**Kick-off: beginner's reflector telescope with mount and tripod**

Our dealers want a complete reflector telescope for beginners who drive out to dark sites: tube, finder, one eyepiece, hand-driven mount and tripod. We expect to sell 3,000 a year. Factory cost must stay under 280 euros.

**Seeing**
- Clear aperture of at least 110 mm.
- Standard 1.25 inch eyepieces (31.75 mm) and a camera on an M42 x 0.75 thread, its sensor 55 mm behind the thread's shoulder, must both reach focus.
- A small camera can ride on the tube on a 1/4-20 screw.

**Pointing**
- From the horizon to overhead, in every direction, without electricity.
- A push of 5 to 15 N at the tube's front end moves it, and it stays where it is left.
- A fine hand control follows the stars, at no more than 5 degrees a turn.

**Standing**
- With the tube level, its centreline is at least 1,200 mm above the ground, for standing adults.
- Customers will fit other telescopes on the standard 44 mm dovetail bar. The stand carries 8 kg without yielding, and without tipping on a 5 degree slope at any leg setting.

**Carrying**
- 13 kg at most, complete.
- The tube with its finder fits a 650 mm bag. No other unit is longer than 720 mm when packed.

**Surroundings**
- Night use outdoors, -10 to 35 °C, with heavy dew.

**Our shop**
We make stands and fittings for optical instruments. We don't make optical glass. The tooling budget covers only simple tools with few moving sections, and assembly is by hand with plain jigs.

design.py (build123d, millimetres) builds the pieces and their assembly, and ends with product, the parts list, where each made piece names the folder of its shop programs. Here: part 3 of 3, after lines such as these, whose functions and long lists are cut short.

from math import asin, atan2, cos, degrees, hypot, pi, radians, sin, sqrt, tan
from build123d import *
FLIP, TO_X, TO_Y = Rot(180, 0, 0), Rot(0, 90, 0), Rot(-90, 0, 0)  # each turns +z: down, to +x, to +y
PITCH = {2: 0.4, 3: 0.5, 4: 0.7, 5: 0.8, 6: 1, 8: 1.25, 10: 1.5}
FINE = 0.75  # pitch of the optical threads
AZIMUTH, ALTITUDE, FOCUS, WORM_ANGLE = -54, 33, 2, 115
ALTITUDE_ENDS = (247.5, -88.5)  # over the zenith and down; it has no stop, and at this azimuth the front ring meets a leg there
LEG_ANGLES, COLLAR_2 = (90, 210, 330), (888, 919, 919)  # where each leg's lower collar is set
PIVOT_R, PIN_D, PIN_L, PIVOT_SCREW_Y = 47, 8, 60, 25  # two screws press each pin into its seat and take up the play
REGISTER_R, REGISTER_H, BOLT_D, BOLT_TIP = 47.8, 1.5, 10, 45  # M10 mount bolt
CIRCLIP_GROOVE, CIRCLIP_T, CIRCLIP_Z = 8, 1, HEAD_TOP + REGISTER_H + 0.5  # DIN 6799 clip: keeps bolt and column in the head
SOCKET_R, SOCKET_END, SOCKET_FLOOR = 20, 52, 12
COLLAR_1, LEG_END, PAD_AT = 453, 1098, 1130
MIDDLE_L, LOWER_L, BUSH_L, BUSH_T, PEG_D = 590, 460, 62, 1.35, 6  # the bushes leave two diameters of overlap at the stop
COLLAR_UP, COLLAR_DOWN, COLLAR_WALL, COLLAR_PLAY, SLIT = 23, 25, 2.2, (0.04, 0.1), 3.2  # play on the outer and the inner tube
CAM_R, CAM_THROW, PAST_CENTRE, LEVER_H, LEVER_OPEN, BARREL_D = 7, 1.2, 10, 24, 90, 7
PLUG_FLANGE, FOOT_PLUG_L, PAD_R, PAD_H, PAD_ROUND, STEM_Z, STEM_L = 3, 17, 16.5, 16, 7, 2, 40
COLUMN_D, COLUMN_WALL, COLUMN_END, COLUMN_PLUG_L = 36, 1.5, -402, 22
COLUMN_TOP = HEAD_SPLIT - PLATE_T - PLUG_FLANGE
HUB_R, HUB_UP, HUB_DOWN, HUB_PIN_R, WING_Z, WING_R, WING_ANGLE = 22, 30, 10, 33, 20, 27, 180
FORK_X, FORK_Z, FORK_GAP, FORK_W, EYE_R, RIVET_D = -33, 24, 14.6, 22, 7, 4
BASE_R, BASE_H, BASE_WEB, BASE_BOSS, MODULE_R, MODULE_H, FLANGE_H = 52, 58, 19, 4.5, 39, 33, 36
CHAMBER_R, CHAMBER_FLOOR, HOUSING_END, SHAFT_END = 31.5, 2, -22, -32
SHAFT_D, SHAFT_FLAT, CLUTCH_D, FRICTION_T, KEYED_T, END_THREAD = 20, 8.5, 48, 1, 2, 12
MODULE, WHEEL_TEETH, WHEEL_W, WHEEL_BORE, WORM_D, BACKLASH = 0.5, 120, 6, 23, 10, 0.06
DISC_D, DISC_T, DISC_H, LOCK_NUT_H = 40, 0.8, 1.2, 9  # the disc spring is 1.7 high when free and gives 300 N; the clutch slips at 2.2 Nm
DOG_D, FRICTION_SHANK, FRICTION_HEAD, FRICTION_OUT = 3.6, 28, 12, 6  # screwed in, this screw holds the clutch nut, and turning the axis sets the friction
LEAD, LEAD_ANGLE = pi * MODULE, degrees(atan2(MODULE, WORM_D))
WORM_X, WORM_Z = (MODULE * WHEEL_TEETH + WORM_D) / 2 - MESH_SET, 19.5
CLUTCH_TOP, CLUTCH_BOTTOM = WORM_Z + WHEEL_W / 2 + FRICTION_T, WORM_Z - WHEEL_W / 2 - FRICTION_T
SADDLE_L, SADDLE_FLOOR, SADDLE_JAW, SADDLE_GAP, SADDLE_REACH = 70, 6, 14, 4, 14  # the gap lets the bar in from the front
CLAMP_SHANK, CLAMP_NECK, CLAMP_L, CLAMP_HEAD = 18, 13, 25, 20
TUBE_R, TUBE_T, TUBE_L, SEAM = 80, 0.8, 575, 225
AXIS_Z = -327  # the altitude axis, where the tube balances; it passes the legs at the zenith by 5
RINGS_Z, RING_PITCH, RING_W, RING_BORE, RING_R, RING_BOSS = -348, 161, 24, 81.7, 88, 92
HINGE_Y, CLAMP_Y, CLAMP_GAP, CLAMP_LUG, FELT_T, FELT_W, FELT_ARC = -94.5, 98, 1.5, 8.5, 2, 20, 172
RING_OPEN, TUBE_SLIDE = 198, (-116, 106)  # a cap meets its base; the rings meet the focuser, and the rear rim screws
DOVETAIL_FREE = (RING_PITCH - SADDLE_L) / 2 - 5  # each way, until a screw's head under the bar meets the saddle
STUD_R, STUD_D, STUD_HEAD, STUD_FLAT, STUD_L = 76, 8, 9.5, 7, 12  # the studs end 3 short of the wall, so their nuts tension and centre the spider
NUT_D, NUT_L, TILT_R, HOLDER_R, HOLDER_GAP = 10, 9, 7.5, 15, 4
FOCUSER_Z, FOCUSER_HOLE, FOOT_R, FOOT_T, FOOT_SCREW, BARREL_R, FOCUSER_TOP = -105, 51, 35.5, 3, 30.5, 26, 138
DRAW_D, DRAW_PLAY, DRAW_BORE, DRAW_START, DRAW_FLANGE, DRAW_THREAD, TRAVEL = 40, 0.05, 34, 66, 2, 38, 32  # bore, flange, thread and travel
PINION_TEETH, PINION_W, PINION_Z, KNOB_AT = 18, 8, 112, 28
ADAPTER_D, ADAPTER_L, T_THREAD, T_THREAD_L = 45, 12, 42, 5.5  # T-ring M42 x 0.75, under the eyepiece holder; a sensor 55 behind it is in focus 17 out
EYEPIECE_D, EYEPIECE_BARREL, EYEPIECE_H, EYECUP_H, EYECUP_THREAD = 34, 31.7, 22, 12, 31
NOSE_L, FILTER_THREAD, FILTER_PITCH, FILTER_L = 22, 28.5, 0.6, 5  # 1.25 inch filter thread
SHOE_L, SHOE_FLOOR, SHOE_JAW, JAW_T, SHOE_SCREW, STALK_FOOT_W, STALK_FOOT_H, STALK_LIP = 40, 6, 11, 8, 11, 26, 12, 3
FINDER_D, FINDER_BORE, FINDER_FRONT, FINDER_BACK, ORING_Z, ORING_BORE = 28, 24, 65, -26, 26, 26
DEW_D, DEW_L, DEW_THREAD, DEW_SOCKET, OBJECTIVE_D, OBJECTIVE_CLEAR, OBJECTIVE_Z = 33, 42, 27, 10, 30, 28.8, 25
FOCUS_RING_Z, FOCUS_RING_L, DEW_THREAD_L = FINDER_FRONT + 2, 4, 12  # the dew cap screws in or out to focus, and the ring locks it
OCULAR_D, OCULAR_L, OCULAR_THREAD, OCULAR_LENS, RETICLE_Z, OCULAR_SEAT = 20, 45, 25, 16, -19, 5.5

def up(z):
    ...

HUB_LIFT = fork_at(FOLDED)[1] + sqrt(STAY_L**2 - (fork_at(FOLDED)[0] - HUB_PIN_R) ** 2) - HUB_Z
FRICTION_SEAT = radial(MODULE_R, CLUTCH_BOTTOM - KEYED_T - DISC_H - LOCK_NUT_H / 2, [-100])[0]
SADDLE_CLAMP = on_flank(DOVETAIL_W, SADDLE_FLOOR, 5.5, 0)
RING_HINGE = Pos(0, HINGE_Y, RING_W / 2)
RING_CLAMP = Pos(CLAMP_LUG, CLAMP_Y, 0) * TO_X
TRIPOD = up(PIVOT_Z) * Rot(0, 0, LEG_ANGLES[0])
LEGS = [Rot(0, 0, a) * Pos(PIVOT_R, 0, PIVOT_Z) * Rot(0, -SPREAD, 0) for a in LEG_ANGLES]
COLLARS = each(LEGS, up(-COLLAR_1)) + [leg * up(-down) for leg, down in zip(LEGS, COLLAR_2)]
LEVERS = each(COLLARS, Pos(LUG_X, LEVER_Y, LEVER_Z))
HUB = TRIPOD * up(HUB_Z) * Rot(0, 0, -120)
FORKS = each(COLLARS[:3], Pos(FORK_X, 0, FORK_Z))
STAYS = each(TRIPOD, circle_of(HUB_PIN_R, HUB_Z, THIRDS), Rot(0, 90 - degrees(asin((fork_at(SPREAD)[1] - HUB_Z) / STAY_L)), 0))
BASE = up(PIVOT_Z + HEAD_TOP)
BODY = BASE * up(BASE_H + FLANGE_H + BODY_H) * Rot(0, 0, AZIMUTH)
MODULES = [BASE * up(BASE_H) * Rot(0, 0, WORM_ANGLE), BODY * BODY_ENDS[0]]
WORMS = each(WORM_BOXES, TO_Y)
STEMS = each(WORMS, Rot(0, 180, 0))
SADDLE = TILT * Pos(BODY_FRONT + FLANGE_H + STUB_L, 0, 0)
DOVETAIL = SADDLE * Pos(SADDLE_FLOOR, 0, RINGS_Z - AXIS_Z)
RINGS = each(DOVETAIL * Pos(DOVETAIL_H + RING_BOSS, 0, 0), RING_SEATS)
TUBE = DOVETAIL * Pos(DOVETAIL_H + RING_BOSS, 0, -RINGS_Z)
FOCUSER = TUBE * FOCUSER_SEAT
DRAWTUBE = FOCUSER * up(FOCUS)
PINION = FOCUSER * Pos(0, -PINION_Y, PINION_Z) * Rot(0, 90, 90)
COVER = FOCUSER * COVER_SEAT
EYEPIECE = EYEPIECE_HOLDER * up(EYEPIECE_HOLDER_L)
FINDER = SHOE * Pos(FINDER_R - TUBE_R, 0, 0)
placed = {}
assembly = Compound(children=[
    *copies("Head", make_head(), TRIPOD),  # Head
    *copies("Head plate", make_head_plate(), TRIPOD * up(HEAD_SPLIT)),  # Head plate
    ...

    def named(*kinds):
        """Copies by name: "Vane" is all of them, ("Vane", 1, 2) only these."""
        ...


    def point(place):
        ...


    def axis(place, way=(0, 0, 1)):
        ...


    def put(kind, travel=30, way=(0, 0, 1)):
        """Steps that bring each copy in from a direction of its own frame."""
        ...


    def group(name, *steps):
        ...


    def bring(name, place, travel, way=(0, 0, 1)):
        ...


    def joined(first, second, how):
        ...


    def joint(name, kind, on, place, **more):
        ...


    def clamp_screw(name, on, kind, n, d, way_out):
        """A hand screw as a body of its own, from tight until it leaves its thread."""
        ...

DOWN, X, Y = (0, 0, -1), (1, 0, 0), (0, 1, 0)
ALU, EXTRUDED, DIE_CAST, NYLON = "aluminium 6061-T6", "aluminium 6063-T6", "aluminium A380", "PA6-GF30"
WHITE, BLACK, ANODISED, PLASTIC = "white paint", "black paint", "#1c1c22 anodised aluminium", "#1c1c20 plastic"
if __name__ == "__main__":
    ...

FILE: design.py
    made = {
        (DIE_CAST, WHITE): ["Head", "Head plate", "Leg socket", "Base", "Axis body", "Ring base", "Ring cap"],
        (DIE_CAST, BLACK): ["Front ring", "Rear ring", "Mirror cell", "Focuser body", "Finder stalk"],
        (EXTRUDED, ANODISED): ["Upper leg", "Middle leg", "Lower leg", "Column", "Stay", "Dovetail", "Finder shoe"],
        (EXTRUDED, WHITE): ["Saddle"],
        (ALU, ANODISED): ["Foot plug", "Column plug", "Worm housing", "Spider hub", "Secondary holder", "Drawtube", "Adapter", "Eyecup",
                          "Lens spacer", "Focus ring", "Dew cap", "Finder eyepiece", "Eyepiece holder", "Knob stem"],
        (ALU, "aluminium"): ["Module housing", "Axis shaft", "Bearing spacer", "Eyepiece barrel"],
        (ALU, WHITE): ["Finder tube"],
        ("aluminium 7075-T6", "aluminium"): ["Worm wheel"],
        ("aluminium 5052-H32", "aluminium"): ["Knob cap"],
        (NYLON, PLASTIC): ["Upper collar", "Lower collar", "Cam lever", "Hub"],
        ("PA6", PLASTIC): ["Middle bush", "Lower bush"],
        ("ASA", PLASTIC): ["Knob"],
        ("PET", "white plastic"): ["Friction washer", "Tension shim"],
        ("rubber EPDM", "black rubber"): ["Foot pad", "Grip", "Mirror clip"],
        ("brass C360", "brass"): ["Worm", "Rack", "Wheel bush"],
        ("brass C360", "chrome"): ["Clamp knob", "Spider nut", "Friction screw"],
        ("brass C360", BLACK): ["Vane stud"],
        ("phosphor bronze", "bronze"): ["Worm bush"],
        ("stainless steel 303", "stainless steel"): ["Pinion shaft", "Barrel nut", "Mount bolt"],
        ("stainless steel 304", "stainless steel"): ["Cell spring"],
        ("free-cutting steel 11SMnPb30", WHITE): ["Counterweight"],
        ("steel DC01", WHITE): ["Tube"],
        ("steel DC01", BLACK): ["Vane", "Clip plate", "Focuser cover"],
        ("steel DC01", "zinc steel"): ["Keyed washer"],
        ("felt", "white felt"): ["Felt"],
        ("rubber NBR", "black rubber"): ["Tension pad"],
        ("cork", "cork"): ["Cork pad"],
    }
    bright = {
        "Pivot pin": f"ISO2338 {PIN_D}x{PIN_L}", "Hub insert": "INSERT M5x8",
        "Stay rivet": f"RIVET 4x{FORK_W}", "Ring rivet": f"RIVET 4x{RING_W}", "Bearing outer ring": "BEARING 6902", "Bearing inner ring": "BEARING 6902",
        "Nylon washer": f"NYLON M{PIN_D}",
    }
    stainless = {
        "Plate screw": "ISO7380 M8x20", "Circlip": f"DIN6799 {CIRCLIP_GROOVE}", "Saddle screw": "ISO10642 M5x16",
        "Dovetail screw": "ISO4762 M6x16", "Pull screw": "ISO7045 M4x16", "Lock screw": "ISO4026 M4x12",
        "Focuser screw": "ISO7045 M4x8", "Rack screw": "ISO10642 M2x6",
        "Collar screw": "ISO4762 M4x20", "Collar nut": "ISO10511 M4", "Draw bolt": "ISO4762 M4x20", "Foot stem": "ISO4017 M10x40",
        "Module screw": "ISO4026 M5x6", "Foot screw": "ISO4762 M5x16", "Worm screw": "ISO4762 M3x25", "Rim screw": "ISO7045 M4x6",
        "Clip screw": "ISO7045 M3x8", "Vane screw": "ISO4762 M3x5", "Bush screw": "ISO4026 M4x5", "Stem screw": "ISO4026 M4x4",
        "Centre screw": "ISO7045 M4x30", "Tilt screw": "ISO4026 M4x20", "Tube nut": "ISO4032 M4", "Cover screw": "ISO7045 M3x6", "Shoe screw": "ISO10642 M4x12",
    }

    def unit(name, material, finish, grams, thread=None):
        entry = {"bought": name, "material": material, "finish": finish, "grams": grams}
        if thread:
            male, d, start, end = thread
            entry["threads"] = [{"male": male, "d": d, "pitch": PITCH[d], "from": start, "to": end}]
        return entry

    pieces = {name: {"folder": name.lower().replace(" ", "_"), "material": material, "finish": finish}
              for (material, finish), names in made.items() for name in names}
    pieces |= {name: {"bought": size} for name, size in bright.items()}
    pieces |= {name: {"bought": size, "finish": "stainless steel"} for name, size in stainless.items()}
    pieces |= {
        "O-ring": {"bought": f"ORING {ORING_BORE}x2"},
        "Pivot screw": unit("set screw M4 x 8 with nylon tip and locking patch", "stainless steel", "stainless steel", 0.6, (True, 4, [0, 0, 0], [0, 0, -8])),
        "Wing screw": unit("wing screw M5 x 12", "stainless steel", PLASTIC, 6, (True, 5, [0, 0, 0], [0, 0, -12])),
        "Thumb screw": unit("knurled thumb screw M4 x 10", "brass", "chrome", 4, (True, 4, [0, 0, 0], [0, 0, -10])),
        "Safety screw": unit("knurled thumb screw M5 x 20", "brass", "chrome", 10, (True, 5, [0, 0, 0], [0, 0, -20])),
        "Aiming screw": unit("knurled thumb screw M4 x 12, nylon", "PA6", PLASTIC, 1, (True, 4, [0, 0, 0], [0, 0, -12])),
        "Spring plunger": unit("spring plunger M5 x 18, stroke 2.3, with locking patch", "stainless steel", "stainless steel", 2, (True, 5, [0, 0, 12.5], [0, 0, -5.5])),
        "Wave washer": unit("wave spring washer 16 x 8.4 x 0.2, 1.5 high, 40 N as set", "stainless spring steel 301", "stainless steel", 0.3),
        "Disc spring": unit("disc spring 40 x 20.4 x 0.8, 1.7 high, 300 N as set", "spring steel", "blackened steel", 7),
        "Clutch nut": unit("self-locking shaft nut KMK 4, M20 x 1", "steel", "steel", 30),
        "Bearing nut": unit("self-locking shaft nut KMK 1, M12 x 1", "steel", "steel", 18),
        "Primary mirror": unit("parabolic glass mirror 130 mm, f 650", "glass", "chrome", 700),
        "Secondary mirror": unit("elliptical flat glass mirror 47 mm", "glass", "chrome", 37),
        "Eyepiece lens": unit("glass doublet 24 mm, f 38", "glass", "clear", 10),
        "Finder objective": unit("glass doublet 30 mm, f 144", "glass", "clear", 14),
        "Finder lens": unit("glass lens 16 mm, f 24", "glass", "clear", 2),
        "Reticle": unit("glass crosshair reticle 16 mm", "glass", "clear", 1),
    }
    for name in ("Tube", "Finder tube", "Eyepiece barrel"):
        pieces[name]["inside"] = BLACK

    def thread(name, male, d, z0, z1, pitch=FINE, at=Pos()):
        pieces[name].setdefault("threads", []).append({"male": male, "d": d, "pitch": pitch, "from": point(at * up(z0)), "to": point(at * up(z1))})

    thread("Clutch nut", False, SHAFT_D, 0, LOCK_NUT_H, 1)
    thread("Bearing nut", False, END_THREAD, 0, LOCK_NUT_H, 1)
    thread("Axis shaft", True, END_THREAD, HOUSING_END - 1, SHAFT_END, 1)
    thread("Axis shaft", True, SHAFT_D, CHAMBER_FLOOR, CLUTCH_BOTTOM - 1, 1)
    thread("Clamp knob", True, 6, -2, -CLAMP_SHANK, 1)
    thread("Ring base", False, 6, 0, CLAMP_GAP - CLAMP_LUG, 1, RING_CLAMP)
    thread("Saddle", False, 6, SADDLE_GAP + 2, SADDLE_REACH, 1, SADDLE_CLAMP)
    thread("Friction screw", True, 6, -2, 3.5 - FRICTION_SHANK, 1)
    thread("Module housing", False, 6, 0, CHAMBER_R - MODULE_R, 1, FRICTION_SEAT)
    thread("Mount bolt", True, BOLT_D, COLUMN_TOP - COLUMN_PLUG_L, COLUMN_TOP + PLUG_FLANGE + 2, PITCH[BOLT_D])
    thread("Mount bolt", True, BOLT_D, CIRCLIP_Z + CIRCLIP_T + 1, BOLT_TIP, PITCH[BOLT_D])
    thread("Column plug", False, BOLT_D, -PLUG_FLANGE, COLUMN_PLUG_L, PITCH[BOLT_D])
    thread("Base", False, BOLT_D, BASE_BOSS, BASE_WEB + 4, PITCH[BOLT_D])
    thread("Vane stud", True, 4, 1.5, STUD_L, PITCH[4])
    thread("Spider nut", False, 4, 0, NUT_L, PITCH[4])
    thread("Adapter", True, T_THREAD, ADAPTER_L + 1.5, ADAPTER_L + T_THREAD_L)
    thread("Eyepiece holder", False, T_THREAD, 0, T_THREAD_L + 1)
    thread("Drawtube", True, DRAW_THREAD, FOCUSER_TOP + 1.5, FOCUSER_TOP + 7)
    thread("Adapter", False, DRAW_THREAD, 0, 8)
    thread("Eyepiece barrel", True, EYECUP_THREAD, EYEPIECE_H + 1.5, EYEPIECE_H + 5)
    thread("Eyecup", False, EYECUP_THREAD, 0, 5.7)
    thread("Finder tube", True, DEW_THREAD, FINDER_FRONT + 1.5, FINDER_FRONT + DEW_THREAD_L)
    thread("Focus ring", False, DEW_THREAD, 0, FOCUS_RING_L)
    thread("Dew cap", False, DEW_THREAD, 0, DEW_SOCKET - 2)
    thread("Finder eyepiece", True, OCULAR_THREAD, 1.5, 6)
    thread("Finder tube", False, OCULAR_THREAD, FINDER_BACK, FINDER_BACK + 8)

    FOCUS_RATE, SLACK = LEAD * PINION_TEETH / 360, 360  # mm a degree of the knob; one turn frees a clamp
    bodies = {"frame": named("Head"), "hub": named("Hub", "Hub insert", ("Stay rivet", 1, 2, 3))}
    joints = [joint("hub", "slide", "frame", HUB, range=[0, HUB_LIFT], lifted=True, after={"wing screw": SLACK}, holds_by=["Wing screw-1", "Column-1"]),
              clamp_screw("wing screw", "hub", "Wing screw", 1, 5, WING_R - COLUMN_D / 2)]
    stops = [{"joint": "hub", "at": 0, "between": ["Hub-1", "Column plug-2"]}, {"joint": "hub", "at": HUB_LIFT, "between": ["Stay-1", "Upper leg-1"]}]
    loops, couples, order = [], [], []
    stem_out = PAD_AT - LEG_END - PLUG_FLANGE
    foot = [360 * travel / PITCH[BOLT_D] for travel in (stem_out - STEM_Z - STEM_L, stem_out - PAD_H / 2)]  # levelling screw

    for n, leg, collar_2 in zip((1, 2, 3), LEGS, COLLAR_2):
        m, pair = n + 3, (2 * n - 1, 2 * n)  # the lower collar's copies, and those that a leg has two of
        bodies[f"leg {n}"] = named(*[(name, n) for name in ("Leg socket", "Pivot pin", "Upper leg", "Upper collar")], ("Stay rivet", m))
        bodies[f"middle {n}"] = named(("Middle leg", n), ("Middle bush", *pair), ("Lower collar", n))
        bodies[f"lower {n}"] = named(("Lower leg", n), ("Lower bush", *pair), ("Foot plug", n))
        bodies[f"foot {n}"] = named(("Foot stem", n), ("Foot pad", n))
        bodies[f"stay {n}"] = named(("Stay", n))
        middle_top, lower_top = collar_2 - MIDDLE_L, LEG_END - LOWER_L
        middle = [middle_top + BUSH_L - COLLAR_1, middle_top - SOCKET_FLOOR]
        lower = [lower_top + BUSH_L - collar_2, LEG_END - collar_2 - COLLAR_DOWN]
        joints += [
            joint(f"leg {n}", "hinge", "frame", leg * TO_Y, holds_by=[f"Pivot screw-{2 * n}", f"Pivot pin-{n}"]),
            joint(f"stay {n}", "hinge", f"leg {n}", FORKS[n - 1] * TO_Y),
            joint(f"middle {n}", "slide", f"leg {n}", COLLARS[n - 1], range=middle, lifted=True, after={f"lever {n}": -LEVER_OPEN},
                  holds_by=[f"Upper collar-{n}", f"Middle leg-{n}"]),
            joint(f"lower {n}", "slide", f"middle {n}", COLLARS[m - 1], range=lower, lifted=True, after={f"lever {m}": -LEVER_OPEN},
                  holds_by=[f"Lower collar-{n}", f"Lower leg-{n}"]),
            joint(f"foot {n}", "screw", f"lower {n}", leg * up(-LEG_END), pitch=PITCH[BOLT_D], range=foot, lifted=True, comes_out=True),
        ]
        for k, on, lug in ((n, f"leg {n}", f"Upper collar-{n}"), (m, f"middle {n}", f"Lower collar-{n}")):
            bodies[on] += named(*[(name, k) for name in ("Collar screw", "Collar nut", "Barrel nut", "Draw bolt")])
            bodies[f"lever {k}"] = named(("Cam lever", k))
            joints.append(joint(f"lever {k}", "hinge", on, LEVERS[k - 1], range=[-LEVER_OPEN, 0], holds_by=[f"Cam lever-{k}", lug]))
            order.append(group(f"lever {k}", put(("Cam lever", k)), put(("Barrel nut", k))))
        stops += [{"joint": f"middle {n}", "at": middle[0], "between": [f"Middle bush-{2 * n}", f"Upper collar-{n}"]},
                  {"joint": f"middle {n}", "at": middle[1], "between": [f"Middle bush-{2 * n}", f"Leg socket-{n}"]},
                  {"joint": f"lower {n}", "at": lower[0], "between": [f"Lower bush-{2 * n}", f"Lower collar-{n}"]},
                  {"joint": f"lower {n}", "at": lower[1], "between": [f"Foot plug-{n}", f"Lower collar-{n}"]}]
        loops.append({"between": [f"stay {n}", "hub"], "at": point(STAYS[n - 1]), "axis": axis(STAYS[n - 1], Y)})
        order += [
            group(f"foot {n}", put(("Foot stem", n)), put(("Foot pad", n), 20, DOWN)),
            group(f"middle {n}", put(("Middle leg", n)), put(("Middle bush", *pair), 10, X), put(("Upper collar", n), MIDDLE_L, DOWN)),
            group(f"leg {n}", put(("Lower leg", n)), put(("Lower bush", *pair), 10, X), put(("Lower collar", n), 320, DOWN), bring(f"middle {n}", leg, 320),
                  put(("Upper leg", n), 190), put(("Leg socket", n), 50),
                  put(("Pivot pin", n), 65), put(("Wave washer", *pair), 20, DOWN), put(("Nylon washer", *pair), 20, DOWN),
                  put(("Collar screw", n, m)), put(("Collar nut", n, m), 10), bring(f"lever {n}", leg, 40, Y), bring(f"lever {m}", leg, 40, Y),
                  put(("Draw bolt", n, m)), put(("Foot plug", n), 25, DOWN), bring(f"foot {n}", leg, 25, DOWN)),
        ]

    for n, name, on, module in zip((1, 2), ("azimuth", "altitude"), ("frame", "azimuth"), MODULES):
        pair = (2 * n - 1, 2 * n)
        bodies[name] = named(*[(kind, n) for kind in ("Axis shaft", "Bearing spacer", "Keyed washer", "Disc spring", "Clutch nut", "Bearing nut")],
                             ("Friction washer", *pair), ("Bearing inner ring", *pair))
        bodies[f"{name} wheel"] = named(("Worm wheel", n), ("Wheel bush", n))
        bodies[f"{name} knob"] = named(*[(kind, n) for kind in ("Worm", "Knob stem", "Stem screw", "Knob", "Knob cap")])
        joints += [joint(f"{name} knob", "hinge", on, WORMS[n - 1]), joint(f"{name} wheel", "hinge", on, module * up(WORM_Z)),
                   joint(name, "hinge", f"{name} wheel", module * up(WORM_Z), holds_by=[f"Friction washer-{pair[0]}", f"Worm wheel-{n}"])]
        couples.append({"follows": f"{name} wheel", "drive": f"{name} knob", "ratio": -1 / WHEEL_TEETH, "between": [f"Worm wheel-{n}", f"Worm-{n}"]})
        bearings = [{"put": named(("Bearing outer ring", k), ("Bearing inner ring", k)), "from": axis(module, way), "travel": 45} for k, way in zip(pair, ((0, 0, 1), DOWN))]
        order += [
            group(f"wheel {n}", put(("Worm wheel", n)), put(("Wheel bush", n))),
            group(f"clutch {n}", put(("Axis shaft", n)), put(("Friction washer", pair[0]), 60, DOWN), bring(f"wheel {n}", module, 60, DOWN),
                  put(("Friction washer", pair[1]), 60, DOWN), put(("Keyed washer", n), 60, DOWN), put(("Disc spring", n), 60), put(("Clutch nut", n), 50)),
            group(f"worm {n}", put(("Worm housing", n)), put(("Worm", n), 90), put(("Worm bush", *pair)), put(("Bush screw", *pair), 10)),
            group(f"knob {n}", put(("Knob stem", n)), put(("Knob", n)), put(("Knob cap", n))),
            group(f"module {n}", put(("Module housing", n)), bearings[:1], put(("Bearing spacer", n), 30, DOWN), bearings[1:], bring(f"clutch {n}", module, 70),
                  put(("Bearing nut", n)), bring(f"worm {n}", module, 25, X), put(("Worm screw", *range(4 * n - 3, 4 * n + 1))),
                  bring(f"knob {n}", STEMS[n - 1], 15), put(("Stem screw", n), 10), put(("Friction screw", n))),
        ]

    joints[-1]["range"] = [ALTITUDE - end for end in ALTITUDE_ENDS]
    stops += [{"joint": "altitude", "at": end, "between": ["Front ring-1", "Upper leg-3"]} for end in joints[-1]["range"]]
    bodies["azimuth"] += named("Axis body", "Foot screw", "Counterweight", ("Module screw", *range(4, 10)), ("Module housing", 2), ("Worm housing", 2),
                               ("Bearing outer ring", 3, 4), ("Worm bush", 3, 4), ("Bush screw", 3, 4), ("Worm screw", 5, 6, 7, 8), ("Friction screw", 2))
    bodies["altitude"] += named("Saddle", "Saddle screw")
    bodies["cradle"] = named("Dovetail", "Dovetail screw", "Ring base", "Ring rivet", ("Felt", 1, 3))
    bodies["drawtube"] = named("Drawtube", "Rack", "Rack screw", "Adapter", "Eyepiece holder")
    bodies["focus knob"] = named("Pinion shaft", ("Knob", 3, 4), ("Knob cap", 3, 4))
    bodies["eyepiece"] = named("Eyepiece barrel", "Eyepiece lens", "Lens spacer", "Eyecup")
    kinds = list(placed)
    bodies["finder"] = named(*kinds[kinds.index("Finder stalk"):])  # its aiming screws and focus are drawn as set
    cradle = [AXIS_Z - RINGS_Z + way * DOVETAIL_FREE for way in (-1, 1)]

    joints += [
        clamp_screw("saddle knob", "altitude", "Clamp knob", 3, 6, SADDLE_REACH), clamp_screw("safety screw", "altitude", "Safety screw", 1, 5, SADDLE_REACH),
        joint("cradle", "slide", "altitude", DOVETAIL, range=cradle, after={"saddle knob": SLACK, "safety screw": SLACK}, holds_by=["Clamp knob-3", "Dovetail-1"]),
    ]
    stops += [{"joint": "cradle", "at": end, "between": [head, "Saddle-1"]} for end, head in zip(cradle, named("Dovetail screw"))]
    for n, ring in zip((1, 2), RINGS):
        bodies[f"ring cap {n}"] = named(("Ring cap", n), ("Felt", 2 * n))
        joints.append(clamp_screw(f"ring knob {n}", "cradle", "Clamp knob", n, 6, CLAMP_SHANK))
        joints.append(joint(f"ring cap {n}", "hinge", "cradle", ring * RING_HINGE * FLIP, range=[0, RING_OPEN],
                            after={f"ring knob {n}": joints[-1]["range"][1]}, holds_by=[f"Clamp knob-{n}", f"Ring cap-{n}"]))

    joints += [
        joint("tube", "turn-slide", "cradle", TUBE, range=list(TUBE_SLIDE), after={"ring knob 1": SLACK, "ring knob 2": SLACK}, holds_by=["Felt-2", "Tube-1"]),
        joint("drawtube", "slide", "tube", DRAWTUBE, range=[-FOCUS, TRAVEL - FOCUS]),
        joint("focus knob", "hinge", "tube", PINION, range=[-FOCUS / FOCUS_RATE, (TRAVEL - FOCUS) / FOCUS_RATE], holds_by=["Tension shim-1", "Pinion shaft-1"]),
        clamp_screw("eyepiece screw", "drawtube", "Thumb screw", 1, 4, 7), clamp_screw("finder screw", "tube", "Thumb screw", 2, 4, JAW_T + 1),
        joint("eyepiece", "slide", "drawtube", EYEPIECE, range=[0, 25], comes_out=True, after={"eyepiece screw": SLACK}, holds_by=["Thumb screw-1", "Eyepiece barrel-1"]),
        joint("finder", "slide", "tube", FINDER, range=[0, SHOE_L], comes_out=True, after={"finder screw": SLACK}, holds_by=["Thumb screw-2", "Finder stalk-1"]),
    ]
    taken = sum(bodies.values(), [])
    bodies["tube"] = [copy for copy in named(*kinds[kinds.index("Tube"):]) if copy not in taken]  # both mirrors' collimation screws are drawn as set
    stops += [{"joint": "drawtube", "at": -FOCUS, "between": ["Adapter-1", "Focuser body-1"]},
              {"joint": "drawtube", "at": TRAVEL - FOCUS, "between": ["Drawtube-1", "Focuser body-1"]},
              {"joint": "finder", "at": 0, "between": ["Finder stalk-1", "Finder shoe-1"]}]
    couples.append({"follows": "drawtube", "drive": "focus knob", "ratio": FOCUS_RATE, "between": ["Rack-1", "Pinion shaft-1"]})

    vanes = [{"put": [f"@vane {n}"], "path": [axis(vane, (-STUD_L - 3, 0, 0)), axis(TUBE, (0, 0, 60))]} for n, vane in enumerate(placed["Vane"], 1)]
    foot_screws = [{"put": [copy], "path": [axis(BODY, (0, 0, 25)), axis(BODY, (-70, 0, 0))]} for copy in named("Foot screw")]
    laid_in = {"put": ["@telescope"], "path": [axis(SADDLE, (0, SADDLE_GAP - 0.5, 0)), axis(SADDLE, (40, 0, 0))]}
    order += [
        group("mount bolt", put(("Column plug", 1)), put("Mount bolt")),
        group("hub", put("Hub"), put("Hub insert"), put("Wing screw")),
        group("column", put("Column"), bring("mount bolt", TRIPOD, 40), put("Grip", 400, DOWN), bring("hub", TRIPOD, 60, DOWN), put(("Column plug", 2), 30, DOWN)),
        group("mount", put("Base"), bring("module 1", BASE, 40), put(("Module screw", 1, 2, 3), 10), put("Axis body"), foot_screws,
              bring("module 2", MODULES[1], 40), put("Counterweight"), put(("Module screw", *range(4, 10)), 10), put("Saddle", 20, X), put("Saddle screw")),
        group("cover", put("Focuser cover"), put("Tension pad", 10, DOWN), put("Tension shim", 10, DOWN)),
        group("drawtube", put("Drawtube"), put("Rack", 10, (0, -1, 0)), put("Rack screw", 10)),
        group("focuser", put("Focuser body"), bring("drawtube", FOCUSER, 90, DOWN), put("Adapter"), put("Pinion shaft", 20, axis(Rot(0, 90, 90).inverse(), (0, -1, 0))),
              bring("cover", COVER, 15), put("Cover screw", 15), put(("Knob", 3, 4)), put(("Knob cap", 3, 4)), put("Eyepiece holder")),
        group("secondary", put("Secondary holder"), put("Secondary mirror", 30, (1, 0, -1))),
        *[group(f"vane {n}", put(("Vane stud", n)), put(("Vane", n), 10), put(("Vane screw", 2 * n), 10)) for n in (1, 2, 3, 4)],
        group("cell", put("Mirror cell"), put("Cork pad"), put("Primary mirror"), put("Mirror clip"), put("Clip plate"), put("Clip screw"),
              put("Cell spring", 15, DOWN), put("Rear ring"), put("Pull screw"), put("Lock screw")),
        group("tube", put("Tube"), put("Finder shoe", 20, X), put("Shoe screw"), bring("focuser", FOCUSER, 30), put("Focuser screw", 12), put("Tube nut", 10),
              vanes, put("Spider hub", 60), put(("Vane screw", 1, 3, 5, 7), 10), put("Spider nut"), put("Tilt screw"), bring("secondary", TUBE, TUBE_L, DOWN),
              put("Centre screw"), put("Front ring"), bring("cell", TUBE, 60, DOWN), put("Rim screw")),
        *[group(f"ring cap {n}", put(("Ring cap", n)), put(("Felt", 2 * n), 90, (-1, 0, 0))) for n in (1, 2)],
        group("telescope", put("Dovetail"), put("Ring base", 20, (-1, 0, 0)), put("Dovetail screw"), put(("Felt", 1, 3), 90, (-1, 0, 0)), bring("tube", TUBE, 100, X),
              bring("ring cap 1", TUBE, 100, X), bring("ring cap 2", TUBE, 100, X), put("Ring rivet"), put(("Clamp knob", 1, 2))),
        group("finder tube", put("Finder tube"), put("O-ring", 50)),
        group("finder eyepiece", put("Finder eyepiece"), put("Reticle"), put("Finder lens")),
        group("dew cap", put("Dew cap"), put("Finder objective", 45)),
        group("finder", put("Finder stalk"), bring("finder tube", FINDER, 65), bring("finder eyepiece", FINDER, 20, DOWN), put("Focus ring"),
              bring("dew cap", FINDER, 20), put("Aiming screw"), put("Spring plunger")),
        group("eyepiece", put("Eyepiece barrel"), put(("Eyepiece lens", 1)), put("Lens spacer"), put(("Eyepiece lens", 2), 30, DOWN), put("Eyecup")),
        *put("Head"), *[bring(f"leg {n}", TRIPOD, 40, DOWN)[0] for n in (1, 2, 3)], *put("Head plate", 40, DOWN), *put("Plate screw"), *put("Pivot screw", 12),
        *bring("column", TRIPOD, 70, DOWN), *put("Circlip", 20, (-1, 0, 0)), *put("Stay", 40, X), *put("Stay rivet"), *bring("mount", BASE, 30),
        laid_in, *put(("Clamp knob", 3)), *put("Safety screw", 20),
        *bring("finder", TUBE, 50), *bring("eyepiece", FOCUSER, 30), *put("Thumb screw", 15),
    ]

    product = {
        "name": "Newtonian reflector telescope 130 mm f/5 on alt-azimuth mount and tripod",
        "yearly": 3000,
        "pieces": pieces,
        "bodies": bodies,
        "joins": [
            *joined("Pivot pin", "Leg socket", "press"), *joined("Upper leg", "Leg socket", "glue"),
            *joined("Upper collar", "Upper leg", "clamp"), *joined("Lower collar", "Middle leg", "clamp"),
            *joined("Draw bolt", "Barrel nut", "glue"),  # thread-locker keeps the lock's setting
            *joined("Foot plug", "Lower leg", "glue"), *joined("Foot pad", "Foot stem", "overmould"),
            *joined("Column plug", "Column", "glue"), *joined("Mount bolt", ("Column plug", 1), "glue"), *joined("Grip", "Column", "press"),
            *joined("Hub insert", "Hub", "press"),  # melted in with its knurl
            *joined("Bearing outer ring", "Module housing", "press"),
            *joined("Wheel bush", "Worm wheel", "press"),
            *joined(("Knob", 1, 2), "Knob stem", "press"), *joined(("Knob", 3, 4), "Pinion shaft", "press"),
            *joined("Knob cap", "Knob", "glue"), *joined(("Felt", 1, 3), "Ring base", "glue"), *joined(("Felt", 2, 4), "Ring cap", "glue"),
            *joined("Cork pad", "Mirror cell", "glue"), *joined("Secondary mirror", "Secondary holder", "glue"),
            *joined("Tension pad", "Focuser cover", "glue"), *joined("Tension shim", "Tension pad", "glue"),
            *joined("Finder objective", "Dew cap", "glue"), *joined("Reticle", "Finder eyepiece", "glue"), *joined("Finder lens", "Finder eyepiece", "glue"),
        ],
        "joints": joints,
        "stops": stops,
        "loops": loops,
        "couples": couples,
        "order": order,
        "show": [
            {"move": {"altitude": -25, "azimuth": -50}, "seconds": 2},
            {"move": {"azimuth knob": 720, "altitude knob": 720}, "seconds": 1.5, "steady": True},
            {"move": {"focus knob": 20 / FOCUS_RATE}, "seconds": 1.5},
            {"move": {"altitude": 0, "azimuth": 0}, "seconds": 1.5},
        ],
        "carries": [{"on": ["Saddle-1"], "newtons": 80}],
        "spec": {
            "grams": 11600,
            "mates": [["Ring cap-1", "1/4-20"], ["Adapter-1", f"M{T_THREAD}x{FINE}"], ["Eyepiece barrel-1", f"M{FILTER_THREAD}x{FILTER_PITCH}"]],
            "work": [{"drive": "focus knob", "by": "finger", "out": "drawtube", "travel": 30, "newtons": 5}],
        },
    }
